**Product**
A battery-powered hexacopter that spreads dry fertiliser granules over fields.

**Who needs it and why**
- An equipment rental firm lends it by the day to farm contractors.
- Pilots change daily. Units are hosed down in a hurry, landed hard and driven over farm tracks.
- A broken propeller blade must be replaceable with hand tools.

**Work**
- Payload: 9.9 kg of dry granules, 2 to 6 mm, of NPK (0.9 kg/l) or urea (0.76 kg/l).
- Empty mass with batteries: 15 kg, to stay in the 25 kg take-off class when full.
- Peak thrust: 118 N at any one rotor.
- Hover at full load: at least 8 minutes.
- The granule flow stops within half a second of the pilot's command, and the spread stays clear of the landing gear.
- It holds position and height over the crop, and the pilot sees ahead.

**Handling**
- One person packs it into a load space 1,200 mm wide, with no tools and no loose parts.
- It is filled standing on the ground: filler no higher than 950 mm, opening at least 100 mm.
- Apart from the landing gear, nothing hangs lower than 50 mm above level ground.
- It survives a flat landing at four times its flying weight.

**Must fit**
- The firm's battery packs: 22.2 V, 16 Ah, 192 x 75 x 64 mm, 1.9 kg, with QS8-S plugs. The aircraft runs on 44.4 V.

**Environment**
- Fertiliser dust, which turns into a damp salt, and a daily rinse. Electronics must stay dry and clean.

**Volume and cost**
- 150 a year.
- A mid-priced machine: cost matters, but downtime costs the renter more.

**Maker**
- A small drone builder with machining, sheet-metal work, printing and electronics assembly in house, and the trade's usual suppliers of composites, castings, plastics, rubber, circuit boards and drives.

## Design

**What it has to lift**

1. **Size for 27 kg.** The brief allows 15 + 9.9 = 24.9 kg. The pieces add up to about 17.2 kg before cables, so lift and landing are worked at 27.1 kg, or 266 N.

2. **610 mm propellers, direct drive.** Rotors stand 700 mm from the centre and from each other, which leaves 90 mm between tips.
   - Hover takes 44 N a rotor. The air is drawn through at √(44 / (2 x 1.2 x 0.292)) = 7.9 m/s, so the ideal power is 350 W.
   - At an assumed rotor efficiency of 0.65 that is 540 W at the shaft. At 0.85 for the drive, six rotors draw 86 A.
   - Using 80 % of 16 Ah gives 8.9 minutes. A 500 mm propeller needs 22 % more current and manages 7.3.
   - At about 4,000 rpm, 540 W is 1.29 N m, against the motor's rated 1.44. At 118 N and 6,600 rpm it is 3.4, against a peak of 3.6. A gearbox would add wear and dust seals for torque that the motor already has.
   - Two sealed 698 bearings carry each rotor; the lower one is bonded and takes the lift.

3. **Hinged blades of PA6-GF30.** A blade of 52 g, centred 127 mm out, pulls 0.052 x 0.127 x 691² = 3.15 kN. Beside its 10 mm bush it has 136 mm², so 23 MPa. Lift bends the root too, by up to 59 x 0.2 = 12 N m less what the pull straightens; that has to be tested. One shoulder screw frees a blade.

**Arms that pack away**

4. **50 x 0.6 mm aluminium tube.** At the outer root clamp 118 N makes 118 x 0.505 = 60 N m, or 52 MPa, and about three times that beside the 3.2 mm clocking hole. A 30 x 1 tube weighs the same but has a third of the stiffness. Carbon would be stiffer, but against aluminium fittings in damp salt it corrodes them. The price is a thin wall that dents; how deep a dent may stay has to be tested.

5. **Fold sideways, 410 mm out.** Detachable arms mean loose parts. An arm folded by 120° heads for its neighbour and meets it as far out as the fold lies, so the outer arm must be shorter than the inner reach. At 410 mm the outer part is 290 mm, and the pod clears the next lock by 13 mm. A fold at 250 mm would collide. With the blades swung back, the craft measures about 1,035 mm across.

6. **A tapered bolt that cannot creep out.** Lift puts 118 x 0.29 = 34 N m on the joint. The flange faces bear 40 mm above the bolt's nose, so the lock alone would carry 855 N.
   - The nose tapers 3° a side. Dry friction of 0.1 corresponds to 5.7°, so the load holds the bolt in.
   - A ramp lifts the bolt as the arm opens. Its captive knob stands up until it is home.
   - Disc springs press on the pivot with 1 kN, and the friction holds a folded arm at rest.

**Centre box and load path**

7. **Two plates and six webs.** Phenolic laminate, 2.5 mm thick and 68 mm apart, insulates round the power board and does not corrode. Each arm sits in two split rings 60 mm apart. The outer one takes 118 x 569 / 60 = 1.1 kN. Bonded liners keep the rings from crushing the tube.

8. **The payload hangs on the legs.** The hopper is screwed to a sheet-metal tray, and four brackets carry the tray on the legs. The legs run through the bottom plate up to the top plate, so both plates hold them. In the flat landing each foot takes 266 N, 150 mm outboard of its bracket: 40 N m on a 20 x 0.8 tube of 7075, or 179 MPa.

**Granules from bag to field**

9. **A polyethylene hopper under the body.** NPK needs 11 litres and urea 13, so two marks stand on the front corners. The filler leans 42° forward, past the canopy, with a 116 mm throat. The packs lie in a saddle in the hopper's top, near the craft's middle.

10. **A swinging bowl as gate.** A slide's guides would pack with damp salt. The bowl swings under a rubber spout, whose mouth gives way to a caught grain. Granules press on it with about 3 N, which needs under 0.1 N m; the servo gives 0.65 rated and 2 peak. The chute's 30 mm is five of the largest grains.

11. **A 152 mm disc at 1,100 rpm.** Its rim runs at 8.8 m/s. Emptying the hopper in a minute takes 0.165 x 8.8 x 0.076 = 0.11 N m, against the gear motor's 0.2. Granules drop 37 mm from its axis and leave ahead, between two skirts.

**Keeping salt out**

12. **One sealed bay, one sealed box.** Foam closes the canopy's rim, the arm slots and the tube bores, and membranes let both housings breathe. Screws are stainless, and threadlocker seals most of those in aluminium.

13. **Wiring.** Two packs in series give 44.4 V through keyed plugs. A thin lead from the link between them lets the flight controller read each pack's voltage. Each arm's leads run inside its tubes in a coiled sleeve that gives the 60 mm the fold draws out. One cable with an inline connector serves the spreader.

**Making, at 150 a year**

- Routed phenolic: plates, webs, deck.
- Milled 6061: hinge halves, hubs, leg sockets, brackets; the root rings are milled from 7075. Inside corners suit the cutter.
- Turned: motor bases, bells, shafts, lock bolts, bushes, filler ring.
- Injection moulded PA6-GF30: pods, tees and blades, which repeat often enough to pay for moulds. Pod seats are bored afterwards.
- Vacuum formed ASA canopy and rotomoulded HDPE hopper: cheap tools for large shells, with draft and even walls.
- Printed ASA: spreader housing, lid, shroud, disc, dish and gate, since each craft needs one.
- Laser-cut and bent 5052: tray, canopy brackets.
- Foam: flat gaskets die-cut, arm collars moulded.
- Sawn aluminium tube: arms, legs, skids, masts.
- Others: spun pod covers, moulded rubber spout, moulded PP cap.
- Bought: motor kits, speed controllers, bearings, flight controller, radio, satellite receivers, radar, camera, servo, gear motor, seals, plugs, fasteners.

**Assembly and service**

1. Build each motor, its pod and its arm on the bench.
2. Fit leg sockets, radar, inlets, webs and power board to the bottom plate.
3. Lower the arms in, screw down their rings and plug them in.
4. Fit the top plate and tighten the ring screws through it. Add deck, flight controller and radio.
5. Fit legs and skids, then tray, hopper and the finished spreader.
6. Close the canopy, fit the propellers, strap in the packs.

Four screws free the canopy, which lifts off with its antennas. The spreader hangs on one cross bolt.

**Check against the brief**

- Payload 9.9 kg: lifted by calculation; to be flown.
- Empty mass 15 kg: **missed**, at about 17.2 kg plus cables. Inside the 25 kg class it carries 7.8 kg less the weight of its cables. Question to the firm: are such loads enough, with lower fill marks, or may it fly above 25 kg?
- 118 N at a rotor: reached by calculation; to be tested on nearly empty packs, blade roots included. It takes about 62 A, or 66 when the cells are down to 3.5 V. Plugs rated at 60 A would fall short of that, so those on both sides of each controller are rated at 90, and the controllers hold an arm to 70. The 240 A bus limit still keeps all six from peaking together.
- 8 minutes: 8.9 calculated, less half a minute for each kilogram of cables; to be tested. Hover leaves only 10 % of the rated torque spare on average, and less at the front rotors, since the payload hangs about 30 mm ahead of the centre.
- Flow stop: 90° at 375°/s takes 0.24 s, and the last grains fall 146 mm to the disc in 0.17. That leaves 0.09 of the half second for the radio link; to be tested with grain.
- Spread clear of the legs: to be tested. The feed point is fixed, and without a stirrer damp fertiliser may bridge; if it does, the hopper's neck needs one.
- Position, height and view: equipment fitted; to be tested.
- Packing width: met, 1,035 mm of 1,200, with captive locks and no tools. Friction holds a folded arm with 1.3 N m, but about 0.9 kg of pod and rotor, 290 mm out, makes 2.6 in a sideways jolt of 1 g. For farm tracks the arms need a captive strap, then to be tested.
- Filler: met, 835 mm high of 950 allowed, and 116 mm open where 100 is asked.
- Ground clearance: met, 61 mm under the disc's dish against 50, so pads and legs may settle by 11.
- Flat landing: 179 MPa in the legs and 266 x 162 / 270 = 160 in the skids, where 7075 yields at about 500; joints to be tested. Landing on one pad's tip is the weak case, since the pads reach 338 mm out and the legs stand only 112 mm apart. Beside its tee, 253 mm from that tip, a skid bends at 500 x 270 / 253 = 534 N, twice the flying weight: the legs must stand further apart or the skids be thicker.
- Packs: met; two fit side by side in the tray's 201 x 160 mm, with their plugs.
- Blade change: met, one screw a blade, turned with a 3 mm hex key. Blades are paired by weight, so both are changed.
- Dust and rinse: **missed** at the speed controllers, otherwise to be tested. The motor pods are ventilated, so dust and water reach the motors and their potted controllers. Each controller needs a closed chamber, cooled through the pod's cover; its heat in hover has to be tested.
- Cost: not costed; to be worked out for 150 a year.
- Other weak spots: the root rings' lugs, estimated at 250 MPa, and the series packs, since losing either drops the craft. In 6061 the lugs would be close to yield, so the rings are of 7075, which yields at about 500 MPa. The flight controller lands the craft when either pack falls below 21 V, or 3.5 V a cell. Whether the packs' protection boards cut out at 240 A has to be asked of the firm. Only friction holds the battery plugs: each needs a catch, which has to be worked out on the firm's own plugs.

**Still open**

- The model below has neither the controllers' closed chambers nor the catches on the battery plugs yet, nor the arms' strap, nor the change to legs or skids.
- Release waits for all four, for the costing, for the tests above and for the firm's answers on mass and protection boards.

design.py (build123d, millimetres) builds the pieces and their assembly, and ends with product, the parts list, where each made piece names the folder of its shop programs. Its other words: bodies: what moves as one, the first standing still; joins: how the copies of a body hold; joints: a tree, each at 0 in the pose drawn; stops: copies that meet at the end of a range; springs: their two ends; cables: drawn only; order: each copy with the way it comes from, and how far; show: about six seconds of the product at work; carries: the load of its use; yearly: how many are made in a year; spec: the ratings, loads, sizes and flows of such a product; drives: what moves each axis; tools: tool points with their payload; balances: it walks, flies, swims or balances; tolerances: datums, sizes and fits that matter, by piece. Part 1 of 5:

FILE: design.py
"""Agricultural hexacopter with a granule spreader. The nose points to -y; arm 1 lies along +x."""

import functools
import math

from build123d import *


# ---------------------------------------------------------------- layout
ARMS = 6
ARM_PITCH = 360 / ARMS
ARM_Z = 960  # arm axes over the ground; heights of body and arm pieces count from here
MOTOR_R = 700
FOLD_R = 410
FOLD = 120
PROP_ANGLES = (90, 14, 60, 77, 149, 2)

# ---------------------------------------------------------------- threads and clearance holes, ISO 261 and ISO 273
PITCH = {3: 0.5, 4: 0.7, 5: 0.8}
CLEAR = {3: 3.4, 4: 4.5, 5: 5.5}
TAPPING_D, TAPPING_PILOT = 2.9, 2.3
LEAD_IN = 0.5
CLOSE_HOLE = 4.2  # for the M4 screws that carry shear
WASHERS = {4: (9, 4.3, 0.8), 5: (10, 5.3, 1)}  # ISO 7089
WASHER_T = WASHERS[4][2]
# Fertiliser is a damp salt, so screws, nuts, washers, pins and springs are stainless, and threadlocker seals their threads in aluminium.
# Torques: M3 1.2 N m; M4 2.5 N m, but 2 at the pods' ears, 1.5 at the pinch screws of legs and hangers and 0.8 in the tees; blade pins 1.5 N m.
# Screws that bear on ASA or thread into plastic get 0.2 N m, and the neck bolt's lock nut only takes up the play.

# ---------------------------------------------------------------- centre body
PLATE_T = 2.5
BAY_H = 68  # between the plates
PLATE_TOP = BAY_H / 2 + PLATE_T
RIM_GAP = 3.5  # the bottom plate follows the canopy, and its lobes press into the root collars
TOP_FLAT, TOP_LOBE, OPENING_FLAT = 187, 204, 82
TOP_WINDOW_Y, TOP_WINDOW_D = 135, 42
CLAMP_STATIONS, CLAMP_T, CLAMP_D, CLAMP_BORE = (131, 191), 8, 58, 50.1
STOP_LIP, STOP_BORE = 1.5, 45  # the inner clamp stops the tube and covers its cut edge
CLAMP_SCREW_Y, CLAMP_FOOT_W, CLAMP_TAP = 15, 9, 8.8
CLAMP_PINCH, CLAMP_PINCH_Y, CLAMP_PINCH_TAP, CLAMP_LUG_H, CLAMP_LUG_END = 3, 29, 8, 32, 33  # the screw runs close by the tube through deep lugs, so that it pulls the ring and doesn't bend it
SLIT = 2.5
WEB_R, WEB_L, WEB_T, WEB_HOLE_Z, WEB_HOLE_D = 165.5, 130, 1.5, 21, 13  # shear webs between the arms
TABS, TAB_L, TAB_PLAY, TAB_RELIEF = (-48, 0, 48), 16, 0.1, 3.2
SPACER_D, SPACER_TAP = 6, 9
SIDE_PANELS = (30, 150, 210, 330)
SPACER_R = 178
DECK_SCREWS = [(x, y) for x in (-22, 22) for y in (-98, 98)]
DECK_W, DECK_L = 60, 212
SHEET_T, BEND_R = 1.5, 1.5
BRACKET_W, BRACKET_HEEL, BRACKET_H = 14, 7, 24
CANOPY_SCREW_Z, CANOPY_HOLE, CANOPY_GAP, CLINCH_HOLE = 53, 3.8, 0.05, 4.2
KEY_HOLE = 7  # passes the head of a clocking screw
BAY_VENT, BAY_VENT_D = (0, -120), 9  # the sealed bay and its barometer breathe here, through a membrane

# ---------------------------------------------------------------- canopy
CANOPY_WALL, CANOPY_DRAFT, CANOPY_RIM, CANOPY_EDGE_R = 1, 3, -43, 5
PANEL_R, PANEL_HALF = 201, 69  # at the rim
LOBE_R, LOBE_HALF, LOBE_ROOT = 236, 35, 120
BEVEL_IN, BEVEL_UP = 15, 21
BEVEL_NOSE, BEVEL_LOW, BEVEL_HIGH = 58, 68, 90  # where the bevel begins: nose and tail; low and high end of a side panel
RIDGE_Y, RIDGE_Z, ROOF_FALL = 15, 109, 9
WING_ROOT, WING_RISE, WING_CREST, WING_DROOP = 64, 5, 163, 7
FIN_NOSE, FIN_APEX, FIN_FOOT, FIN_TOP = (0, -172, 80), (0, -40, 124), (64, 25, 105), (43, 50, 128)
FIN_TAIL = (34, 150, 86)
ARM_SLOT_W = 54
EYE_D, WINDOW_D, WINDOW_T = 18, 26, 1
MAST_X, MAST_Y, MAST_HOLE = 106, 40, 22  # the hole passes the plug of the puck's lead
COLLAR_BACK, COLLAR_FACE, COLLAR_FLANGE_W, COLLAR_FLANGE_T = 230, 239, 60, 2.7
RIM_SEAL_T, RIM_SEAL_Y, RIM_SEAL_R, RIM_BOND, RIM_SQUEEZE, COLLAR_SQUEEZE = 10, 207, 3, 0.2, 1.3, 0.7  # closed-cell foam between canopy, bottom plate and arms

# ---------------------------------------------------------------- antennas and avionics
POST_D, POST_H, POST_TAP, PEG_D, PEG_H = 10, 12, 8.8, 5.8, 14
MAST_D, MAST_WALL, MAST_START, MAST_L = 8, 1, 13, 145
FOOT_D, FOOT_T, FOOT_BARREL, FOOT_L, MAST_LEAD_R, MAST_LEAD_D, BOND_LINE = 40, 2.4, 13, 20, 8.8, 4, 0.1
SEAT_H, SEAT_D, SEAT_BORE_L = 18, 26, 10
PUCK_D, PUCK_H = 76, 31
CONTROLLER, RADIO, RADAR = (53, 77, 18), (34, 48, 16), (70, 50, 16)
RADIO_Y, RADIO_PORT_Y, PORT, SIDE_PORTS, END_PORTS = -82, 14, (11, 5), (-24, -8, 8, 24), (-16, 0, 16)
RADAR_Y, RADAR_SCREW_X = 280, 14  # far enough aft for a beam of 20 degrees each way to clear the hopper
BOOM_W, BOOM_T, BOOM_H, BOOM_RIB, BOOM_BOSS_D, BOOM_SCREWS = 18, 3, 18, (5, 10), 10, [(0, 140), (0, 186)]
PAD_D, PAD_T, PADS = 16, 4, [(x, y) for x in (-17, 17) for y in (-28, 28)]
CAMERA_W, CAMERA_L, LENS_D, LENS_L, CAMERA_SCREW_X = 24, 20, 13, 8, 7
BOARD_T, BOARD_CORNER_R = 1.6, 3
POWER_BOARD, POWER_POSTS, POWER_POST_H = (140, 116), [(0, 0)] + [(x, y) for x in (-64, 64) for y in (-52, 52)], 15
ARM_SOCKET_R, BATTERY_PAD_X, BATTERY_PAD, PAYLOAD_PLUG, AVIONICS_PLUG, RADIO_PLUG = 52, 54, 26, (-56, -32), (0, 22), (15, 22)
XT90, XT90_PITCH = (21, 10.5, 20), 10.9  # AMASS XT90: an arm draws up to 66 A
INLET_X, INLET_Y, INLET_SCREW_Y, INLET_H, INLET_MOUTH, INLET_PLAY = 88, 30, 23, 27, 8, 1.4
QS8, QS8_NOSE, QS8_PITCH, BATTERY_LEAD_D = (17, 36, 24), 10, 16, 8.5  # QS8-S, with leads of 16 mm2
CURRENT_SENSOR = (36, 22, 12)
PLUG_GRIP = 0.05
PAYLOAD_EXIT, RADAR_EXIT = (-88, -22), (0, 120)
RELIEF_HOLE, RELIEF_FLATS, RELIEF_PANEL, RELIEF_HEAD, RELIEF_TAIL, RELIEF_CORD = 12, 10.8, 2.4, (15, 13.2, 6.4), 9.6, 6  # strain relief bushing
RELIEF_RECESS_D, RELIEF_RECESS = 18, 0.3  # thins the plate for its barbs

# ---------------------------------------------------------------- arms
TUBE_D, TUBE_WALL = 50, 0.6
TUBE_ROOT = CLAMP_STATIONS[0] - CLAMP_T / 2 + STOP_LIP
LINER_D, LINER_BORE, LINER_L = TUBE_D - 2 * TUBE_WALL - 2 * BOND_LINE, 46, 12
BUNG_D, BUNG_HOLE, BUNG_T = 49, 8, 10
SLEEVE_D, SLEEVE_L, SLEEVE_BORE = 52.6, 48, 50.1
FLANGE_D, FLANGE_T, FLANGE_BORE, FLANGE_EDGE_R, LUG_CORNER_R = 54, 10, 46, 1.5, 3.2
PIVOT_Y, PIVOT_D, PIVOT_L, PIVOT_HEAD_Z, KNUCKLE_R = -34, 6, 40, 21, 6
FORK_Z, KNUCKLE_Z, FORK_GAP, FORK_DEPTH, FORK_BACK = (-20, 16.4), (-9, 7.2), 20, 6.5, -25.5
BUSH_L, BUSH_FLANGE_T, BUSH_PRESS = 6, 1, 0.05
BUSH_D, BUSH_FLANGE_D, THRUST_FLANGE_T = 8, 12, 1.2
DISC_SPRING, DISC_SPRING_CONE = (12.5, 6.2, 0.7), 0.12  # DIN 2093 A 12.5, whose cone is 0.3 high when free
LOCK_Y, LOCK_D, LOCK_PLAY, LOCK_LIFT, LOCK_TAKE_UP = 34, 8, 0.05, 5.5, 1.5
BARREL_Z, BARREL_CEILING, TONGUE_Z, TONGUE_LAND, TONGUE_L, TONGUE_RAMP = (-10, 20), 17.5, (-19, -10.6), 5.5, 17.5, 30
STUD_TIP, STUD_TIP_D, STUD_TAPER, STUD_NOSE_TOP, STUD_BODY_TOP, STUD_STEP_D, STUD_STEM_D, STUD_THREAD_L = -15.5, 6, 3, -9, 0, 5.5, 4, 8
STUD_LEAD_IN = 1  # the tip's chamfer slopes like the tongue's ramp
EYE_BUSH_D, EYE_BUSH_L, EYE_DRAIN, EYE_DRAW = 9, 7, 6, 0.15  # the eye lies outward of the stud by EYE_DRAW, so that the taper draws the joint shut
FOLD_HOLE_ZONE = 0.05  # position of the pivot's and the lock's holes from the joint face
LOCK_SPRING_D, LOCK_SPRING_WIRE, LOCK_SPRING_COILS, LOCK_SPRING_FREE = 7.4, 0.7, 8, 25  # 6.5 N seated, 11 N lifted
KNOB_D, KNOB_NECK_D, KNOB_NECK_L, KNOB_L = 15, 8, 4.5, 10
RIVET_X, RIVET_D, RIVET_HOLE = 39, 3.2, 3.4
LOOM_D, COIL_R, COIL_PITCH = 9, 16, 84
CORNER_R = 3.5  # inside corners that a mill leaves

# ---------------------------------------------------------------- motor pod (x outward from the rotor's axis)
POD_D, POD_WALL, POD_RIM, POD_SHOULDER, POD_NECK, POD_TOP, POD_DECK = 102, 2.5, -10, 10, 20, 30, 3
SOCKET_D, SOCKET_MOUTH, SOCKET_STOP, SOCKET_END = 56, -98, -55, -52
HOOD_D = 51
EAR_T, EAR_GAP, EAR_DROP, EAR_ROOT, EAR_TIP = 4.2, 3.4, 48, (-96, -53), (-86, -55)
EAR_SCREWS, EAR_SCREW_Z, POD_RIVET_X = (-79, -62), -36, -66
EAR_FACE, EAR_FILLET, EAR_CLOSE = EAR_GAP / 2 + EAR_T - 0.07, 3, 0.8  # the screws close the ears by EAR_CLOSE, and then bear on steel sleeves
POD_BOSS_Y, POD_BOSS_D = 29, 7
COVER_T, COVER_H, COVER_R = 0.8, 12, 11
AIR_D, AIR_INLET_R, AIR_INLET_ANGLES = 9, 34.5, (50, 70, 110, 130)
AIR_R, AIR_ANGLES = 28.5, (30, 60, 120, 150, 180, 210, 240, 300, 330)  # through the deck and the motor's base
SCREW_SLEEVE_D, SCREW_SLEEVE_HOLE = 6, 6.2  # takes an M4 screw's preload past the nylon
ESC, PHASE_PLUG, PHASE_PLUG_IN = (66, 36, 17), (26, 10, 14), 6
PHASE_X, PHASE_HOLE, PHASE_COLLAR = 28.5, 10, (9.6, 7.4, 2.5)

# ---------------------------------------------------------------- motor, a 6218 outrunner
MOTOR_D, MOTOR_TOP, MOTOR_PCD = 75, 84, 36
BASE_T, BASE_HUB_D, BASE_HUB_TOP, BASE_STEP_D, BASE_TUBE_D, BASE_TOP, BASE_BORE = 1.5, 44, 37, 27, 24, 66, 15.5
SCALLOP_D, SCALLOP_PCD = 18, 46  # between the base's screws
BEARING_BORE, BEARING_D, BEARING_W, BEARING_SPLIT, BEARING_PLAY = 8, 19, 6, 11.5, 0.02  # 698-2RS
PRELOAD_WASHER = (18.6, 15.3, 0.25, 1)  # outside, inside, sheet and fitted height; 1.9 when free
STATOR_D, STATOR_H, STATOR_Z, STATOR_TEETH, COIL_END = 62, 18, 44, 24, 3.5
MAGNETS, MAGNET_T, MAGNET_W, AIR_GAP, RING_H = 28, 3, 5.8, 0.5, 20
BELL_RIM, BELL_WALL, BELL_STEP, BELL_T, BELL_BOSS_D, BELL_BOSS_TOP = 33, 1, 0.3, 1.5, 27, 91
BELL_SEAM_Z, BELL_SEAM_W, BELL_SEAM_DEPTH = 70, 0.8, 0.3
VENTS, VENT_Z, VENT_H, VENT_DEPTH, VENT_CUT_R = 8, 73, 4, 5, 25  # slots under the closed top, which fling the air out
SPIGOT_D, SPIGOT_H, PRESS, RETAINER_T, SPACER_RING_D = 12, 3, 0.03, 2, 11
RING_Z = STATOR_Z - (RING_H - STATOR_H) / 2

# ---------------------------------------------------------------- propeller, 24 x 7.2 inch
PROP_D, BLADE_PIVOT, BLADE_SWING = 610, 27, 91
HUB_W, HUB_T, HUB_BLOCK, HUB_GAP, HUB_CAP_T, HUB_PCD = 24, 11, 23.4, 10, 3, 20
HUB_END, HUB_END_W, PIN_SEAT, CAP_PIN_HOLE = 34, 10, 3, 6.1
ROOT_W, ROOT_T, ROOT_L, BLADE_LAND = 30, 5.8, 15, 0.8
EYE_BOSS_D, EYE_BOSS_T = 18, 8.3  # 3.1 kN at 6600 rpm: 23 MPa beside the bush, 38 MPa under it
BLADE_BUSH_D, BLADE_BUSH_BORE = 10, 6.1
BLADE_WASHER_D, BLADE_WASHER_T = 18, 0.5
HUB_SEAT = BELL_BOSS_TOP + HUB_T
BLADE_Z = HUB_SEAT + HUB_GAP - BLADE_WASHER_T - EYE_BOSS_T / 2
SHIM_D, SHIM_T, WAVE_T = 12, 0.5, 0.15
WAVE_H = HUB_GAP - BLADE_WASHER_T - EYE_BOSS_T - SHIM_T  # 1.1 when free
BLADE_ROWS = [  # from the pivot, leading edge, chord, pitch angle, thickness
    (30, 14, 40, 14, 5.8),
    (48, 15, 58, 19, 4.8),
    (72, 15, 57, 16, 4.5),
    (121, 14, 50, 11, 3.9),
    (186, 12, 40, 8, 3.1),
    (262, 9, 28, 6, 2.2),
    (PROP_D / 2 - BLADE_PIVOT, 8, 10, 6, 1.4),
]

# ---------------------------------------------------------------- landing gear
LEG_D, LEG_WALL, LEG_SPLAY, LEG_Y = 20, 0.8, 13, 56
SKID_X, SKID_L, SKID_WALL, FOAM_D, FOAM_L, FOAM_START = 335, 720, 1, 44, 240, 98  # a skid bears 540 N at the end of its foam
SKID_Z, FOAM_BORE = FOAM_D / 2, 19  # the foam is stretched over its skid
LEG_TOP = (ARM_Z - PLATE_TOP - SKID_Z) / math.cos(math.radians(LEG_SPLAY))  # along the leg, from the skid's axis to the plate
LEG_END = (ARM_Z + BAY_H / 2 - SKID_Z) / math.cos(math.radians(LEG_SPLAY))  # it runs on through the bay to the top plate
LEG_FOOT, LEG_SEAT, LEG_PLUG_D, LEG_PLUG_L, LEG_SLOT = 10.2, 20.1, 18.3, 12, (22.6, 21)
LEG_SOCKET_D, LEG_SOCKET_L, LEG_FLANGE, LEG_FLANGE_T = 25, 34, (42, 34), 8
LEG_RIB_W, LEG_RIB_R, LEG_PINCH_X, LEG_PINCH_Z, LEG_PINCH_SEAT, LEG_SLIT = 12, 6.5, 16.5, -27, 7.5, 1.5
LEG_SCREWS = [(x, y) for x in (-13.5, 13.5) for y in (-12.5, 12.5)]
TEE_D, TEE_L, TEE_H, TEE_GAP, TEE_WEB_T, TEE_SCREW, TEE_PAD_D, TEE_PAD = 26, 58, 50, 0.8, 3.6, 18.5, 9, 13.5
TEE_CROSS_BOLTS = (0, 36)  # up the leg's axis: through the skid, and through the leg
END_CAP_T, END_CAP_L, END_CAP_WALL = 3, 20, 1.8
HANGER_D, HANGER_H, HANGER_NECK_W, HANGER_STEP, HANGER_PINCH_X = 29, 14, 16, -26, -19.5
HANGER_FOOT, HANGER_FOOT_T, HANGER_SCREW_X, HANGER_SCREW_Y = (12, 34), 6.5, -35, 12
HANGER_PIN_D, HANGER_PIN_L, HANGER_PIN_WALL, HANGER_PIN_CHAMFER, HANGER_PIN_SLOT = 4, 30, 0.8, 0.75, 0.48  # ISO 8752

# ---------------------------------------------------------------- hopper (heights over the ground)
HOPPER_WALL, HOPPER_TOP, HOPPER_EDGE_R = 2, 734, 30
HOPPER_ROWS = [(580, 165, -150, 125, 35), (540, 160, -145, 115, 40)]  # height, half width, front, back, corner radius
NECK_Y, NECK_D, NECK_TOP, NECK_END, NECK_BOLT_Z, OUTLET_D = -80, 63, 336, 300, 316, 55
NECK_R = NECK_D / 2 - 0.2
SADDLE_Z, SADDLE_W, SADDLE_R, SADDLE_EDGE_R = 668, 172, 5, 6
FILLER_AT, FILLER_TILT, FILLER_D, FILLER_PITCH, FILLER_MOUTH_D = (0, -255, 787), 42, 140, 3, 120
FILLER_TOP, FILLER_END, FILLER_L = 5.6, 26, 66  # down the filler's axis from the cap's top
FILLER_BORE, FILLER_THROAT, FILLER_PILOT_L = 128, 116, 3
SPOUT_ROWS = [(590, -125, 144), (430, -100, 56)]  # height, centre, diameter
CAP_D, CAP_H, CAP_WALL, CAP_RIBS, CAP_RIB_H, CAP_VENT = 154, 60, 2.5, 60, 26, 4
CAP_RING_D, CAP_RING_W, CAP_RING_H = 132, 4, 1
GASKET_T, GASKET_LAND, GASKET_LAND_W = 3, 3.5, 8
FILL_MARKS, FILL_MARK_R, FILL_MARK_PROUD = (588, 610), 30, 0.6  # 11 and 13 litres: the payload in NPK and in urea
NUT_HEAD_T, NUT_HOLE, NUT_THREAD = 1, 6, (-5, -12.5)
TRAY_W, TRAY_EDGE, TRAY_EDGE_END, TRAY_END_W, TRAY_WINDOW, TRAY_STOP = 160, 16, 158, 146, (96, 156, 68), (100.5, 60, 16)  # room for packs of 197 x 77
TRAY_X, TRAY_Z = HOPPER_ROWS[0][1] + NUT_HEAD_T, SADDLE_Z + 2.5
CHEEK_FRONT, CHEEK_BACK, CHEEK_TIP, CHEEK_H, CHEEK_SCREW_Z = -112, 44, 14, 30, -22  # the tray's ends, bent down the hopper's sides
HOPPER_SCREWS = (-104, -76, -36, 36)  # along each side, evenly about the load's centre
HANGER_Z = TRAY_Z + SHEET_T
HANGER_X = SKID_X - (HANGER_Z - SKID_Z) * math.tan(math.radians(LEG_SPLAY))
TRAY_SCREWS = [(sx * (HANGER_X + HANGER_SCREW_X), sy * LEG_Y + dy) for sx in (1, -1) for sy in (-1, 1) for dy in (-HANGER_SCREW_Y, HANGER_SCREW_Y)]
TRAY_SLOT = 1  # pinching a hanger draws its two tray screws toward its slit, so they stand in slots
TRAY_SLOTS = [(sx * (HANGER_X + HANGER_SCREW_X), sy * LEG_Y + side * (HANGER_SCREW_Y - TRAY_SLOT / 2)) for sx in (1, -1) for sy in (-1, 1) for side in (-1, 1)]
BATTERY, BATTERY_Y = (192, 75, 64), 38  # sunk in the saddle
TRAY_PAD, SIDE_PAD, SIDE_PAD_R = (188, 148, 1.5), (56, 12, 5), 2
STRAP_X, STRAP_W, STRAP_T = 58, 20, 0.9

# ---------------------------------------------------------------- spreader (y from the neck's axis, heights over the ground)
BOX_W, BOX_FRONT, BOX_BACK, BOX_FLOOR, BOX_TOP, BOX_WALL = 80, -110, -34, 138, 273, 2
SPIGOT_SEAT_D, SPIGOT_SEAT_OD, SPIGOT_SEAT_TOP = 66.6, 71.4, 332
CHAMBER_FOOT, CHUTE_WALL, CHUTE_D, CHUTE_KNEE = 244, 2, 30, 160
FEED_R, FEED_ANGLE = 37, 113  # about the disc's axis, from +x: a granule leaves 157 degrees further on, toward the nose
SPOUT_D, SPOUT_WALL, SPOUT_THROAT, CUFF_LIP, CUFF_HOLE = 32, 2, 279, 2, 3.8
CUFF_PLAY, CUFF_GRIP, CUFF_STRETCH, BEAD_Z, BEAD_SQUEEZE = 0.4, 0.1, 0.6, 304, 0.25  # round the neck, in the seat, at the lip; the bead
LEDGE_Z, LEDGE_D = NECK_END - 3, 61.6  # the cuff stands on it, and the gate passes through it
SENSOR, SENSOR_Z, SENSOR_PAD_Y, SENSOR_LEAD, GROMMET = (17, 7, 32), 310, -37, (25, -44), (5, 3, 1.5)  # the grommet's hole, bore and panel
GATE_Z, GATE_R, GATE_T, GATE_GAP, GATE_HALF, GATE_TAIL = 259, 28, 2.5, 0.5, 44, 20
GATE_BOSS, GATE_BOSS_Y, GATE_FLAT, GATE_SCREW_Y = 14, (-32, -22), 3, -27
GATE_SHAFT_D, GATE_HUB_D, GATE_HUB_Y, GATE_HUB_L = 8, 12, -50.5, 7
GATE_BUSH, GATE_BUSH_Y = (8, 10, 10, 15), -42.3  # bore, seat, length and flange
GATE_SEAL, GATE_SEAL_Y, GATE_GROOVE = (5.5, 1.5), -36.5, (5.6, 2)
SERVO_CASE, SERVO_AXIS, SERVO_UP, SERVO_EARS, SERVO_EAR_T = (40.4, 20, 36.7), 10.1, 10, 54.5, 2.5  # standard servo
SERVO_HOLES, SERVO_COLLAR, SPLINE_D, SPLINE_TOP, SPLINE_GRIP = [(x, y) for x in (-34.85, 14.65) for y in (-5, 5)], 11.6, 5.9, 15.4, 3.5
SPLINE_TEETH, SPLINE_ROOT_D, SPLINE_PLAY, EYELET_T = 25, 5.4, 0.05, 0.4  # 25T servo spline
SERVO_Y = GATE_HUB_Y + SPLINE_GRIP - SPLINE_TOP
DISC_Y, DISC_D, DISC_Z, DISC_T, VANES, VANE_T, VANE_H = -70, 152, 88, 2.4, 6, 1.9, 26
DISC_HUB_D, SLINGER_D, SLINGER_Z, VANE_OFFSET, VANE_L = 20, 38, 125, 8.7, 74.4
DISH_D, DISH_FOOT_D, DISH_H, DISH_WALL = 126, 118, 27, 1.5
SHELF_Z, SHELF_T = 145.8, 3
GEAR_D, GEAR_L, GEAR_CAN_L, GEAR_BOSS_D, GEAR_PCD, GEAR_SHAFT_D, GEAR_SHAFT_L, GEAR_FLAT = 36, 26.5, 57, 22, 28, 8, 20, 3
SPINDLE_D, SPINDLE_TOP, SPINDLE_NOSE_D, SPINDLE_FLAT, SPINDLE_FLAT_TOP, SPINDLE_SET_Z = 15, 142, 10, 4, 118, 136.5
SEAL_D, SEAL_W, SEAL_Z, SEAL_PRESS = 26, 7, 127.5, 0.3  # DIN 3760, 15 x 26 x 7
SHROUD_R, SHROUD_CORNER_X, SHROUD_BACK, SHROUD_T, SKIRT_T, SKIRT_Z = 172, 128, (44, 18), 1.8, 2, 78
SHROUD_SCREWS = [(x, y) for x in (-33, 33) for y in (-105, -41)]
LID_T, LID_EDGE_R, LID_SCREWS = 2.4, 2, [(x, z) for x in (-33.5, 33.5) for z in (163, 239)]
LID_PANEL, HOOD, HOOD_Z = (58, 3, 48), (24, 8, 30), 168
LID_GAP, LID_GASKET_T, LID_GASKET_W, LID_PAD_D, BREATHER_D, MEMBRANE = 1.4, 2, 3.5, 5.5, 8, (14, 0.3)
LID_Y = BOX_FRONT - LID_GAP
DRIVER_BOARD, DRIVER_Y, DRIVER_Z, DRIVER_HOLES = (74, 58), -93, 201, [(x, y) for x in (-33, 33) for y in (-24, 24)]
DRIVER_PLUGS = {"supply": -21, "level": -7, "servo": 6, "motor": 22}  # along the board's upper edge
LEAD_Y, LEAD_Z = -48, 238
INLINE_D, INLINE_L, INLINE_AT, INLINE_WAY = 24, 78, (-85, -70, 312), (0.46, -0.16, -0.87)

BELOW, ABOVE = (Align.CENTER, Align.CENTER, Align.MAX), (Align.CENTER, Align.CENTER, Align.MIN)


# ================================================================ helpers
def tan(degrees):
    return math.tan(math.radians(degrees))


def polar(radius, degrees):
    return radius * math.cos(math.radians(degrees)), radius * math.sin(math.radians(degrees))


def bolt_circle(d, count=4, start=45):
    return [polar(d / 2, start + 360 * k / count) for k in range(count)]


def on_arm(k, along, across):
    point = Vector(along, across).rotate(Axis.Z, ARM_PITCH * k)
    return point.X, point.Y


def outline(points, plane=Plane.XY):
    """A flat face through the corners, facing along the plane's normal."""
    area = sum(a[0] * b[1] - a[1] * b[0] for a, b in zip(points, [*points[1:], points[0]]))
    with BuildSketch(plane) as sketch:
        Polygon(*(points if area > 0 else points[::-1]), align=None)
    return sketch.sketch


def half_section(points):
    """Corners (radius, height) of a round piece, to revolve about z."""
    return outline(points, Plane.XZ)


def corners(sketch, inside):
    """The inside or the outside corners of a sketch's rim."""
    face = sketch.faces()[0]
    share = lambda v: sum(face.is_inside(Vector(v) + Vector(*polar(0.2, 10 * k + 3))) for k in range(36))
    return [v for v in face.outer_wire().vertices() if (share(v) > 19 if inside else share(v) < 17)]


def rod(d, start, end):
    """A cylinder between two points."""
    way = Vector(end) - Vector(start)
    return Solid.make_cylinder(d / 2, way.length, Plane(start, z_dir=way))


def slab(xs, ys, zs):
    """A box between two values on each axis."""
    return Solid.make_box(*(abs(b - a) for a, b in (xs, ys, zs)), Plane((min(xs), min(ys), min(zs))))


def drill_depth(size, depth):
    """How deep the tap drill goes for a blind thread."""
    return depth + 2 * PITCH[size]


def tapped(size, depth, at, way):
    """A blind tapped hole with its tap drill's hole and point."""
    core, floor = (size - PITCH[size]) / 2, drill_depth(size, depth)
    with BuildPart() as hole:
        revolve(half_section([(0, 0), (size / 2, 0), (size / 2, depth), (core, depth), (core, floor), (0, floor + core / tan(70))]), Axis.Z)
    return Plane(at, z_dir=way).location * hole.part


def relief(size):
    """Diameter and width of the groove in which an outside thread ends."""
    return round(size - 1.4 * PITCH[size], 1), 2


def turned(points):
    with BuildPart() as part:
        revolve(half_section(points), Axis.Z)
    return part.part


def ring(outer, inner, height):
    with BuildPart() as part:
        with BuildSketch():
            Circle(outer / 2)
            Circle(inner / 2, mode=Mode.SUBTRACT)
        extrude(amount=height)
    return part.part


def keyed(width, depth):
    """The section of a power plug: square at the plus end, which lies toward -x, and bevelled at the other."""
    w, d, c = width / 2, depth / 2, depth / 4
    return outline([(-w, -d), (w - c, -d), (w, c - d), (w, d - c), (w - c, d), (-w, d)])


def angle_section(foot, height, angle):
    """Side view of a bent bracket: the foot runs to -x on z = 0, the leg's outer face rises from the origin at that angle from the foot's line."""
    up, inner = Vector(*polar(1, angle)), Vector(-SHEET_T * tan(angle / 2), SHEET_T)
    tip = up * height
    points = [(-foot, 0), (0, 0), (tip.X, tip.Y), (tip.X - SHEET_T * up.Y, tip.Y + SHEET_T * up.X), (inner.X, inner.Y), (-foot, SHEET_T)]
    with BuildSketch(Plane.XZ) as side:
        Polygon(*points, align=None)
        fillet(side.vertices().sort_by_distance((0, 0, 0))[0], BEND_R + SHEET_T)
        fillet(side.vertices().sort_by_distance(inner)[0], BEND_R)
    return side.sketch


# ================================================================ centre body
CLAMP_SCREWS = [on_arm(k, r, y) for k in range(ARMS) for r in CLAMP_STATIONS for y in (-CLAMP_SCREW_Y, CLAMP_SCREW_Y)]
SPACERS = [polar(SPACER_R, a) for a in SIDE_PANELS] + DECK_SCREWS
LEG_TOP_X = SKID_X - LEG_TOP * math.sin(math.radians(LEG_SPLAY))
SOCKET_SCREWS = [(sx * LEG_TOP_X + x, sy * LEG_Y + y) for sx in (1, -1) for sy in (-1, 1) for x, y in LEG_SCREWS]
INLETS = [Pos(INLET_X, INLET_Y), Pos(-INLET_X, INLET_Y) * Rot(0, 0, 180)]  # turned against each other, so that the link joins the minus of one pack to the plus of the other
INLET_SCREWS = [(sx * INLET_X, INLET_Y + dy) for sx in (1, -1) for dy in (-INLET_SCREW_Y, INLET_SCREW_Y)]
MASTS = [(MAST_X, MAST_Y), (-MAST_X, MAST_Y)]
LEG_HEADS = [(sx * (SKID_X - LEG_END * math.sin(math.radians(LEG_SPLAY))), sy * LEG_Y) for sx in (1, -1) for sy in (-1, 1)]
BOTTOM_HOLES = {CLOSE_HOLE: CLAMP_SCREWS + SOCKET_SCREWS, CLEAR[3]: SPACERS + POWER_POSTS + INLET_SCREWS + BOOM_SCREWS, BAY_VENT_D: [BAY_VENT]}
PINCH_SCREWS = [on_arm(k, r, CLAMP_PINCH_Y) for k in range(ARMS) for r in CLAMP_STATIONS]  # a key reaches them through the top plate
CLOCKING_SCREWS = [on_arm(k, CLAMP_STATIONS[1], 0) for k in range(ARMS)]
TOP_HOLES = {CLOSE_HOLE: CLAMP_SCREWS + LEG_HEADS, CLEAR[4]: PINCH_SCREWS + MASTS, CLEAR[3]: SPACERS, KEY_HOLE: CLOCKING_SCREWS}
WEBS = [Rot(0, 0, ARM_PITCH * k) * Pos(0, -WEB_R - WEB_T / 2, 0) for k in range(ARMS)]  # the first is the nose's


def tab_slots():
    """The slots for the webs' tabs, relieved at the corners so that the tabs' ends bear."""
    length, width = TAB_L + TAB_PLAY, WEB_T + TAB_PLAY
    with BuildSketch() as slots:
        with Locations(*[web * Pos(x, 0) for web in WEBS for x in TABS]):
            Rectangle(length, width)
            with GridLocations(length - width, 0, 2, 1):
                SlotCenterToCenter(width, width, rotation=90)
    return slots.sketch


def relief_hole():
    """The cut-out of a strain relief bushing; its flats keep the cable from twisting."""
    with BuildSketch() as hole:
        Circle(RELIEF_HOLE / 2)
        Rectangle(2 * RELIEF_HOLE, RELIEF_FLATS, mode=Mode.INTERSECT)
        fillet(hole.vertices(), 2)
    return hole.sketch


def inlet_hole():
    """The cut-out of a battery inlet, which takes it one way round only."""
    with BuildSketch() as hole:
        add(qs8(INLET_PLAY))
        fillet(hole.vertices(), 2)
    return hole.sketch


def rim_plan(inset, corner_r=0):
    """The inside of the canopy at the bottom plate, set in by inset."""
    side = [(PANEL_END.X, -PANEL_END.Y), (LOBE_R, -LOBE_HALF), (LOBE_R, LOBE_HALF), (PANEL_END.X, PANEL_END.Y)]
    with BuildSketch() as plan:
        Polygon(*[on_arm(k, *corner) for k in range(ARMS) for corner in side], align=None)
        offset(amount=panel_radius(PLATE_T / 2 - PLATE_TOP) - PANEL_R - CANOPY_WALL - inset, kind=Kind.INTERSECTION)
        if corner_r:
            fillet(corners(plan.sketch_local, inside=False), corner_r)
    return plan.sketch


def make_bottom_plate():
    """The floor of the sealed bay: the webs' tabs, the inlets and the leg sockets are bedded on it in sealant."""
    with BuildPart() as plate:
        with BuildSketch() as plan:
            add(rim_plan(RIM_GAP))
            fillet(plan.vertices(), CANOPY_EDGE_R)
            for d, places in BOTTOM_HOLES.items():
                with Locations(*places):
                    Circle(d / 2, mode=Mode.SUBTRACT)
            with Locations(*INLETS):
                add(inlet_hole(), mode=Mode.SUBTRACT)
            with GridLocations(2 * LEG_TOP_X - PLATE_T * tan(LEG_SPLAY), 2 * LEG_Y, 2, 2):
                SlotOverall(*LEG_SLOT, mode=Mode.SUBTRACT)
            with Locations(PAYLOAD_EXIT, RADAR_EXIT):
                add(relief_hole(), mode=Mode.SUBTRACT)
            add(tab_slots(), mode=Mode.SUBTRACT)
        extrude(amount=PLATE_T)
        with Locations((*PAYLOAD_EXIT, PLATE_T), (*RADAR_EXIT, PLATE_T)):
            Hole(RELIEF_RECESS_D / 2, RELIEF_RECESS)
    return plate.part


def make_top_plate():
    with BuildPart() as plate:
        with BuildSketch() as plan:
            RegularPolygon(TOP_FLAT, ARMS, major_radius=False)
            RegularPolygon(TOP_LOBE, ARMS, major_radius=False, rotation=ARM_PITCH / 2, mode=Mode.INTERSECT)
            fillet(plan.vertices(), 12)
            with BuildSketch(mode=Mode.SUBTRACT) as opening:  # the arm leads are plugged in through it
                RegularPolygon(OPENING_FLAT, ARMS, major_radius=False)
                fillet(opening.vertices(), 15)
            with Locations((0, TOP_WINDOW_Y), (0, -TOP_WINDOW_Y)):
                Circle(TOP_WINDOW_D / 2, mode=Mode.SUBTRACT)
            add(tab_slots(), mode=Mode.SUBTRACT)
            for d, places in TOP_HOLES.items():
                with Locations(*places):
                    Circle(d / 2, mode=Mode.SUBTRACT)
        extrude(amount=PLATE_T)
    return plate.part


def make_web():
    """Six of these close the bay into a box, with y upward; the nose's carries the camera."""
    with BuildPart() as web:
        with BuildSketch():
            Rectangle(WEB_L, BAY_H)
            with Locations(*[(x, 0) for x in TABS]):
                Rectangle(TAB_L, 2 * PLATE_TOP)
                with GridLocations(TAB_L + TAB_RELIEF, BAY_H, 2, 2):
                    Circle(TAB_RELIEF / 2, mode=Mode.SUBTRACT)
            with Locations((0, WEB_HOLE_Z)):
                Circle(WEB_HOLE_D / 2, mode=Mode.SUBTRACT)
            with GridLocations(2 * CAMERA_SCREW_X, 0, 2, 1):
                Circle(CLEAR[3] / 2, mode=Mode.SUBTRACT)
        extrude(amount=WEB_T)
    return web.part


def make_deck():
    with BuildPart() as deck:
        with BuildSketch():
            RectangleRounded(DECK_W, DECK_L, 8)
            with Locations((0, 62)):  # signal leads go down here
                SlotOverall(36, 22, mode=Mode.SUBTRACT)
            with Locations(*DECK_SCREWS):
                Circle(CLEAR[3] / 2, mode=Mode.SUBTRACT)
        extrude(amount=PLATE_T)
    return deck.part


def root_clamp_face():
    with BuildSketch() as face:
        Circle(CLAMP_D / 2)
        with Locations((-CLAMP_SCREW_Y, 0), (CLAMP_SCREW_Y, 0)):
            RectangleRounded(CLAMP_FOOT_W, BAY_H, 1)
        with Locations((CLAMP_LUG_END / 2, 0)):
            RectangleRounded(CLAMP_LUG_END, CLAMP_LUG_H, 1)
        fillet(corners(face.sketch_local, inside=True), CORNER_R)
    return face.sketch


def split_ring(lip):
    """A clamp about z, with y upward between the plates."""
    middle, bore, way = CLAMP_T / 2, CLAMP_BORE / 2, STOP_BORE / 2
    inner_end = [(way + LEAD_IN, 0), (way, LEAD_IN), (way, lip), (bore, lip)] if lip else [(bore + LEAD_IN, 0), (bore, LEAD_IN)]
    with BuildPart() as clamp:
        extrude(root_clamp_face(), CLAMP_T)
        revolve(half_section([(0, 0), *inner_end, (bore, CLAMP_T - LEAD_IN), (bore + LEAD_IN, CLAMP_T), (0, CLAMP_T)]), Axis.Z, mode=Mode.SUBTRACT)
        add(slab((0, CLAMP_LUG_END), (-SLIT / 2, SLIT / 2), (0, CLAMP_T)), mode=Mode.SUBTRACT)
        for x in (-CLAMP_SCREW_Y, CLAMP_SCREW_Y):
            for up in (1, -1):
                add(tapped(4, CLAMP_TAP, (x, up * BAY_H / 2, middle), (0, -up, 0)), mode=Mode.SUBTRACT)
        for start, end in ((0, CLAMP_LUG_H), (-SLIT / 2 - CLAMP_PINCH_TAP, -CLAMP_LUG_H)):
            add(rod(CLEAR[CLAMP_PINCH], (CLAMP_PINCH_Y, start, middle), (CLAMP_PINCH_Y, end, middle)), mode=Mode.SUBTRACT)
        add(rod(CLAMP_PINCH, (CLAMP_PINCH_Y, 0, middle), (CLAMP_PINCH_Y, -CLAMP_LUG_H, middle)), mode=Mode.SUBTRACT)
    return clamp.part


def make_root_clamp():
    with BuildPart() as clamp:
        add(split_ring(0))
        add(rod(3, (0, 0, CLAMP_T / 2), (0, BAY_H / 2, CLAMP_T / 2)), mode=Mode.SUBTRACT)  # the screw that clocks the arm
    return clamp.part


def make_stop_clamp():
    return split_ring(STOP_LIP)


def make_spacer():
    with BuildPart() as spacer:
        Cylinder(SPACER_D / 2, BAY_H, align=ABOVE)
        chamfer(spacer.edges().filter_by(GeomType.CIRCLE), 0.3)
        add([tapped(3, SPACER_TAP, (0, 0, 0), (0, 0, 1)), tapped(3, SPACER_TAP, (0, 0, BAY_H), (0, 0, -1))], mode=Mode.SUBTRACT)
    return spacer.part


def panel_radius(z):
    return PANEL_R - (z - CANOPY_RIM) * tan(CANOPY_DRAFT)


BRACKET_TOE = panel_radius(PLATE_TOP) - CANOPY_WALL / math.cos(math.radians(CANOPY_DRAFT)) - SPACER_R - CANOPY_GAP
BRACKET_HOLE = (CANOPY_SCREW_Z - PLATE_TOP) / math.cos(math.radians(CANOPY_DRAFT))


def make_canopy_bracket():
    """The origin is the heel of the bend; the leg leans with the canopy's wall."""
    lean = Plane.XY.rotated((0, -CANOPY_DRAFT, 0))
    with BuildPart() as bracket:
        extrude(angle_section(BRACKET_TOE + BRACKET_HEEL, BRACKET_H, 90 + CANOPY_DRAFT), BRACKET_W / 2, both=True)
        add(rod(CLEAR[3], (-BRACKET_TOE, 0, 0), (-BRACKET_TOE, 0, SHEET_T)), mode=Mode.SUBTRACT)
        add(lean.location * rod(CLINCH_HOLE, (1, 0, BRACKET_HOLE), (-3, 0, BRACKET_HOLE)), mode=Mode.SUBTRACT)
    return bracket.part


def make_radar_boom():
    """It hangs under the tail and passes below the canopy's rim; its underside lies on z = 0."""
    (_, first), (_, last), tip = *BOOM_SCREWS, RADAR_Y + RADAR_SCREW_X
    rib = [(first, 0), (first, BOOM_H), (last, BOOM_H), (last + BOOM_BOSS_D, BOOM_RIB[1]), (RADAR_Y - RADAR_SCREW_X - 30, BOOM_RIB[1]), (RADAR_Y - RADAR_SCREW_X - 5, BOOM_T), (RADAR_Y - RADAR_SCREW_X - 5, 0)]
    with BuildPart() as boom:
        with BuildSketch():
            with Locations((0, (first + tip) / 2)):
                SlotCenterToCenter(tip - first, BOOM_W, rotation=90)
            with Locations((0, RADAR_Y - RADAR_SCREW_X), (0, tip)):
                Circle(CLEAR[3] / 2, mode=Mode.SUBTRACT)
        extrude(amount=BOOM_T)
        extrude(outline(rib, Plane.YZ), BOOM_RIB[0] / 2, both=True)
        with Locations(*BOOM_SCREWS):
            Cylinder(BOOM_BOSS_D / 2, BOOM_H, align=ABOVE)
            with Locations((0, 0, BOOM_H)):
                Hole(TAPPING_PILOT / 2, 10)
    return boom.part


# ================================================================ canopy
def facet(a, b, c):
    """The plane through three corners, facing away from the body's centre."""
    normal = (Vector(b) - Vector(a)).cross(Vector(c) - Vector(a))
    return Plane(a, z_dir=normal if normal.dot(Vector(a)) > 0 else -normal)


def wall_facet(a, b):
    """A drafted wall that stands on the rim between two corners."""
    out = facet((*a, CANOPY_RIM), (*b, CANOPY_RIM), (*a, 0)).z_dir
    return Plane((*a, CANOPY_RIM), z_dir=out + Vector(0, 0, tan(CANOPY_DRAFT)))


def faceted(planes, inset, floor):
    """What lies behind all the planes, each set in by inset."""
    solid = slab((-300, 300), (-300, 300), (floor, 200))
    for plane in planes:
        solid = solid.split(plane.offset(-inset), keep=Keep.BOTTOM)
    return solid


def panel_facets(k):
    """Wall and bevel of the panel that follows arm k."""
    angle = ARM_PITCH * (k + 0.5)
    at = lambda r, side, z: Vector(r, side * PANEL_HALF, z).rotate(Axis.Z, angle)
    heights = [BEVEL_NOSE if k % 3 == 1 else BEVEL_HIGH if (k + end) % 3 == 0 else BEVEL_LOW for end in (0, 1)]
    low, high = (at(panel_radius(z), side, z) for side, z in zip((-1, 1), heights))
    rim = [tuple(at(PANEL_R, side, 0))[:2] for side in (-1, 1)]
    return [wall_facet(*rim), facet(low, high, at(panel_radius(heights[0]) - BEVEL_IN, -1, heights[0] + BEVEL_UP))]


PANEL_END = Vector(PANEL_R, -PANEL_HALF).rotate(Axis.Z, ARM_PITCH / 2)  # at the rim, beside arm 1


def lobe_facets(k):
    flanks = [wall_facet(on_arm(k, PANEL_END.X, side * PANEL_END.Y), on_arm(k, LOBE_R, side * LOBE_HALF)) for side in (1, -1)]
    face = wall_facet(on_arm(k, LOBE_R, LOBE_HALF), on_arm(k, LOBE_R, -LOBE_HALF))
    return [face, *flanks, Plane((*on_arm(k, LOBE_ROOT, 0), 0), z_dir=(*on_arm(k, -1, 0), 0))]


def roof_facets(side):
    """The middle of the roof (side 0), or the wing that rises toward a side arm."""
    slopes = [Plane((side * WING_ROOT, RIDGE_Y, RIDGE_Z), z_dir=(-side * tan(WING_RISE), way * tan(ROOF_FALL), 1)) for way in (1, -1)]
    crest = (side * WING_CREST, 0, RIDGE_Z + (WING_CREST - WING_ROOT) * tan(WING_RISE) - 1)
    return slopes + [Plane(crest, z_dir=(side * tan(WING_DROOP), 0, 1))] * abs(side)


def fin_facets():
    other = lambda p: (-p[0], p[1], p[2])
    sides = [(FIN_NOSE, FIN_APEX, FIN_FOOT), (FIN_FOOT, FIN_TOP, FIN_TAIL)]
    return [*(facet(*s) for s in sides), *(facet(*map(other, s)) for s in sides), facet(FIN_APEX, FIN_TOP, other(FIN_TOP)), facet(FIN_TAIL, FIN_TOP, other(FIN_TOP))]


@functools.cache
def canopy_core():
    """The canopy's facets, set in by the radius of its edges."""
    floor = CANOPY_RIM - 20
    with BuildPart() as roof:
        add([faceted(roof_facets(side), CANOPY_EDGE_R, floor - 1) for side in (0, 1, -1)])
        add(faceted(fin_facets(), CANOPY_EDGE_R, BEVEL_NOSE))
    with BuildPart() as core:
        add(faceted([plane for k in range(ARMS) for plane in panel_facets(k)], CANOPY_EDGE_R, floor))
        add([faceted(lobe_facets(k), CANOPY_EDGE_R, floor) for k in range(ARMS)])
        add(roof.part, mode=Mode.INTERSECT)
    return core.part


def canopy_body(inset=0, floor=CANOPY_RIM):
    with BuildPart() as body:
        add(canopy_core())
        offset(amount=CANOPY_EDGE_R - inset, kind=Kind.ARC)
        split(bisect_by=Plane.XY.offset(floor))
    return body.part


def arch(width, x):
    """An outline across the arm at x, round over the tube and straight down to the canopy's rim."""
    with BuildSketch(Plane.YZ.offset(x)) as sketch:
        Circle(width / 2)
        Rectangle(width, -CANOPY_RIM, align=(Align.CENTER, Align.MAX))
    return sketch.sketch

def canopy_screw_place(angle):
    """On the outside of a side panel, z pointing out of it."""
    return Rot(0, 0, angle) * Pos(panel_radius(PLATE_TOP) - CANOPY_WALL / math.cos(math.radians(CANOPY_DRAFT)), 0, PLATE_TOP) * Rot(0, -CANOPY_DRAFT, 0) * Pos(CANOPY_WALL, 0, BRACKET_HOLE) * Rot(0, 90, 0)


def make_canopy():
    with BuildPart() as canopy:
        add(canopy_body())
        add(canopy_body(CANOPY_WALL, CANOPY_RIM - 1), mode=Mode.SUBTRACT)
        for k in range(ARMS):
            extrude(arch(ARM_SLOT_W, COLLAR_BACK).rotate(Axis.Z, ARM_PITCH * k), COLLAR_FACE - COLLAR_BACK, mode=Mode.SUBTRACT)
        add(rod(EYE_D, (0, 10 - PANEL_R, 0), (0, -PANEL_R, 0)), mode=Mode.SUBTRACT)  # the camera's eye
        for x, y in MASTS:
            add(rod(MAST_HOLE, (x, y, BEVEL_HIGH), (x, y, FIN_TOP[2])), mode=Mode.SUBTRACT)
        for angle in SIDE_PANELS:
            add(canopy_screw_place(angle) * rod(CANOPY_HOLE, (0, 0, 1), (0, 0, -3)), mode=Mode.SUBTRACT)
    return canopy.part


def make_eye_window():
    """Smoked acrylic, bonded behind the camera's eye."""
    with BuildPart() as window:
        Cylinder(WINDOW_D / 2, WINDOW_T, align=ABOVE)
    return window.part


def make_rim_gasket():
    """Closed-cell EPDM foam, bonded inside the canopy's rim from one arm to the next. The bottom plate's edge squeezes it by 30 %."""
    with BuildPart() as gasket:
        with BuildSketch(Pos(0, -RIM_SEAL_Y)):
            add(rim_plan(-RIM_BOND, CANOPY_EDGE_R - CANOPY_WALL))
            add(rim_plan(RIM_GAP + RIM_SQUEEZE, RIM_SEAL_R), mode=Mode.SUBTRACT)
            with PolarLocations(LOBE_R, ARMS):
                Rectangle(2 * LOBE_R, ARM_SLOT_W, mode=Mode.SUBTRACT)
            add(outline([(0, 0), on_arm(1, 2 * LOBE_R, 0), on_arm(2, 2 * LOBE_R, 0)]), mode=Mode.INTERSECT)
        extrude(amount=RIM_SEAL_T)
    return gasket.part


def make_root_collar():
    """Moulded EPDM foam with a closed skin; the canopy's slot squeezes it round the tube."""
    with BuildPart() as collar:
        extrude(arch(ARM_SLOT_W + 2 * COLLAR_SQUEEZE, COLLAR_BACK), COLLAR_FACE - COLLAR_BACK)
        extrude(arch(COLLAR_FLANGE_W, COLLAR_FACE), -COLLAR_FLANGE_T)
        add(rod(TUBE_D - 1, (COLLAR_BACK, 0, 0), (COLLAR_FACE, 0, 0)), mode=Mode.SUBTRACT)  # stretched over the tube
    return collar.part


# ================================================================ antennas and avionics
POST_SIDE = [(POST_D / 2, 0), (POST_D / 2, POST_H), (PEG_D / 2, POST_H), (PEG_D / 2, POST_H + PEG_H - 4), (1.5, POST_H + PEG_H)]


def make_mast_post():
    """The mast's open end drops over its peg as the canopy is put on."""
    with BuildPart() as post:
        revolve(half_section([(0, 0), *POST_SIDE, (0, POST_H + PEG_H)]), Axis.Z)
        add(tapped(4, POST_TAP, (0, 0, 0), (0, 0, 1)), mode=Mode.SUBTRACT)
    return post.part


def make_mast():
    return ring(MAST_D, MAST_D - 2 * MAST_WALL, MAST_L)


ROOF_TILT = math.degrees(math.atan(math.hypot(tan(WING_RISE), tan(ROOF_FALL))))  # at a mast
UNDER_ROOF = RIDGE_Z + (MAST_X - WING_ROOT) * tan(WING_RISE) - (MAST_Y - RIDGE_Y) * tan(ROOF_FALL) - (CANOPY_WALL + BOND_LINE) / math.cos(math.radians(ROOF_TILT))


def make_mast_foot():
    """Its flange is bonded under the roof, on z = 0, and its spigot fills the hole. The puck's lead is laid into the slit and sealed there."""
    upright = Plane.XY.rotated((0, -ROOF_TILT, 0))
    with BuildPart() as foot:
        with Locations(upright):
            Cylinder(MAST_HOLE / 2 - 0.3, 12)
        split(bisect_by=Plane.XY.offset(CANOPY_WALL), keep=Keep.BOTTOM)
        split(bisect_by=Plane.XY)
        Cylinder(FOOT_D / 2, FOOT_T, align=BELOW)
        add(upright.location * rod(FOOT_BARREL, (0, 0, -1.2), (0, 0, -FOOT_L)))
        with BuildSketch(upright):
            Circle(MAST_D / 2 + 0.05)
            with Locations((MAST_LEAD_R + FOOT_D / 2, 0)):
                SlotCenterToCenter(FOOT_D, MAST_LEAD_D)
        extrude(amount=FOOT_L, both=True, mode=Mode.SUBTRACT)
    return foot.part


SEAT_SIDE = [(MAST_D / 2 + 1, 0), (MAST_D / 2 + 3, 9), (SEAT_D / 2, SEAT_H - 3), (SEAT_D / 2, SEAT_H)]
SEAT_BORE = MAST_D + 0.1


def make_puck_seat():
    return turned([(0, SEAT_BORE_L), (SEAT_BORE / 2, SEAT_BORE_L), (SEAT_BORE / 2, 0), *SEAT_SIDE, (0, SEAT_H)])


def make_puck():
    r = PUCK_D / 2
    with BuildPart() as puck:
        with BuildSketch(Plane.XZ):
            with BuildLine():
                Polyline((0, PUCK_H), (0, 0), (r - 18, 0))
                ThreePointArc((r - 18, 0), (r - 7, 3), (r, 9))
                Polyline((r, 9), (r, 14), (r - 0.6, 14.5), (r, 15), (r, 20))  # the seam of its case
                ThreePointArc((r, 20), (r - 5, 26), (r - 13, 29))
                ThreePointArc((r - 13, 29), (13, PUCK_H - 0.7), (0, PUCK_H))
            make_face()
        revolve(axis=Axis.Z)
    return puck.part


def cased(size, radius):
    with BuildPart() as case:
        Box(*size, align=ABOVE)
        fillet(case.edges().filter_by(Axis.Z), radius)
        chamfer(case.faces().sort_by(Axis.Z)[-1].edges(), 1)
    return case.part


def make_flight_controller():
    with BuildPart() as unit:
        add(cased(CONTROLLER, 4))
        with Locations(*[(side * CONTROLLER[0] / 2, y, CONTROLLER[2] / 2) for side in (1, -1) for y in SIDE_PORTS]):  # keyed signal sockets
            Box(3, *PORT, mode=Mode.SUBTRACT)
        with Locations(*[(x, side * CONTROLLER[1] / 2, CONTROLLER[2] / 2) for side in (1, -1) for x in END_PORTS]):
            Box(PORT[0], 3, PORT[1], mode=Mode.SUBTRACT)
    return unit.part


def make_radio():
    """The air unit: it takes the pilot's commands, and sends back the telemetry and the camera's picture."""
    with BuildPart() as unit:
        add(cased(RADIO, 3))
        with Locations(*[(side * RADIO[0] / 2, RADIO_PORT_Y, RADIO[2] / 2) for side in (1, -1)]):  # keyed sockets for camera and supply
            Box(3, *PORT, mode=Mode.SUBTRACT)
        with Locations((0, RADIO[1] / 2, RADIO[2] / 2)):  # and for the flight controller
            Box(PORT[0], 3, PORT[1], mode=Mode.SUBTRACT)
        for x in (-9, 9):  # aerials
            add(rod(5, (x, 1 - RADIO[1] / 2, RADIO[2] / 2), (x, -RADIO[1] / 2 - 50, RADIO[2] / 2)))
    return unit.part


def make_radar():
    """Its face looks along +z."""
    with BuildPart() as unit:
        add(cased(RADAR, 6))
        for x in (-RADAR_SCREW_X, RADAR_SCREW_X):
            add(rod(3, (x, 0, 0), (x, 0, 7)), mode=Mode.SUBTRACT)
    return unit.part


def make_camera():
    with BuildPart() as camera:
        add(cased((CAMERA_W, CAMERA_W, CAMERA_L), 2))
        Cylinder(LENS_D / 2, CAMERA_L + LENS_L, align=ABOVE)
        for x in (-CAMERA_SCREW_X, CAMERA_SCREW_X):
            add(rod(3, (x, 0, 0), (x, 0, 6)), mode=Mode.SUBTRACT)
    return camera.part


def make_damping_pad():
    with BuildPart() as pad:
        Cylinder(PAD_D / 2, PAD_T, align=ABOVE)
    return pad.part


BATTERY_PADS = [(side * BATTERY_PAD_X, INLET_Y - QS8_PITCH / 2) for side in (1, -1)]  # plus, minus
SOCKET_PINS = [on_arm(k, ARM_SOCKET_R, side * XT90_PITCH / 2) for k in range(ARMS) for side in (1, -1)]


def bare_board(size, holes):
    """Holes are places by diameter."""
    with BuildPart() as board:
        with BuildSketch():
            RectangleRounded(*size, BOARD_CORNER_R)
            for d, places in holes.items():
                with Locations(*places):
                    Circle(d / 2, mode=Mode.SUBTRACT)
        extrude(amount=BOARD_T)
    return board.part


def make_power_board():
    return bare_board(POWER_BOARD, {3.2: POWER_POSTS, 4.5: SOCKET_PINS})


def make_driver_board():
    return bare_board(DRIVER_BOARD, {3.2: DRIVER_HOLES})


def make_board_post():
    with BuildPart() as post:
        with BuildSketch():
            RegularPolygon(5.5 / 2, 6, major_radius=False)
            Circle(3 / 2, mode=Mode.SUBTRACT)
        extrude(amount=POWER_POST_H)
    return post.part


def qs8(over=0):
    """The section of a battery plug, with plus toward -y."""
    return Rot(0, 0, 90) * keyed(QS8[1] + over, QS8[0] + over)


def make_arm_socket():
    with BuildPart() as socket:
        extrude(keyed(*XT90[:2]), XT90[2] / 2)
        extrude(keyed(XT90[0] - 2, XT90[1] - 2), XT90[2])
    return socket.part


def make_arm_plug():
    with BuildPart() as plug:
        extrude(keyed(*XT90[:2]), XT90[2])
        extrude(keyed(XT90[0] - 2 - PLUG_GRIP, XT90[1] - 2 - PLUG_GRIP), XT90[2] / 2, mode=Mode.SUBTRACT)
    return plug.part


def make_battery_inlet():
    """Its flange lies on z = 0 and its mouth goes down through the plate; its leads leave sideways."""
    with BuildPart() as inlet:
        with BuildSketch():
            SlotOverall(2 * INLET_SCREW_Y + 10, QS8[0] + 4, rotation=90)
            with Locations((0, -INLET_SCREW_Y), (0, INLET_SCREW_Y)):
                Circle(3 / 2, mode=Mode.SUBTRACT)
        extrude(amount=4)
        extrude(Pos(0, 0, -INLET_MOUTH) * qs8(), INLET_MOUTH + INLET_H)
        extrude(Pos(0, 0, -INLET_MOUTH) * qs8(-2), QS8_NOSE, mode=Mode.SUBTRACT)
    return inlet.part


def make_battery_plug():
    with BuildPart() as plug:
        extrude(qs8(), -QS8[2])
        fillet(plug.edges().filter_by(Axis.Z), 2)
        extrude(qs8(PLUG_GRIP - 2), QS8_NOSE)
    return plug.part


def make_current_sensor():
    return cased(CURRENT_SENSOR, 3)


def make_strain_relief():
    """Its head stands on the panel at z = 0; the barbs on its two halves snap behind it."""
    r, barb = RELIEF_HOLE / 2, RELIEF_PANEL + 0.1
    with BuildPart() as bushing:
        revolve(half_section([(0, 0), (r - 0.1, 0), (r - 0.1, -barb), (r + 0.5, -barb), (r - 0.9, -RELIEF_TAIL), (0, -RELIEF_TAIL)]), Axis.Z)
        Box(2 * RELIEF_HOLE, RELIEF_FLATS - 0.2, RELIEF_TAIL, align=BELOW, mode=Mode.INTERSECT)
        Box(2 * RELIEF_HOLE, 0.3, RELIEF_TAIL, align=BELOW, mode=Mode.SUBTRACT)
        with BuildSketch():
            Circle(RELIEF_HEAD[0] / 2)
            Rectangle(*RELIEF_HEAD[:2], mode=Mode.INTERSECT)
        extrude(amount=RELIEF_HEAD[2])
        fillet(bushing.faces().sort_by(Axis.Z)[-1].edges(), 0.8)
        Hole(RELIEF_CORD / 2)
    return bushing.part


# ================================================================ arms
INNER_TUBE_L = FOLD_R - FLANGE_T - TUBE_ROOT
OUTER_TUBE_L = MOTOR_R + SOCKET_STOP - FOLD_R - FLANGE_T
PEG_HOLE = 3.2


INNER_TUBE_RIVETS, CLOCKING_HOLE_X = [FOLD_R - RIVET_X - TUBE_ROOT], CLAMP_STATIONS[1] - TUBE_ROOT
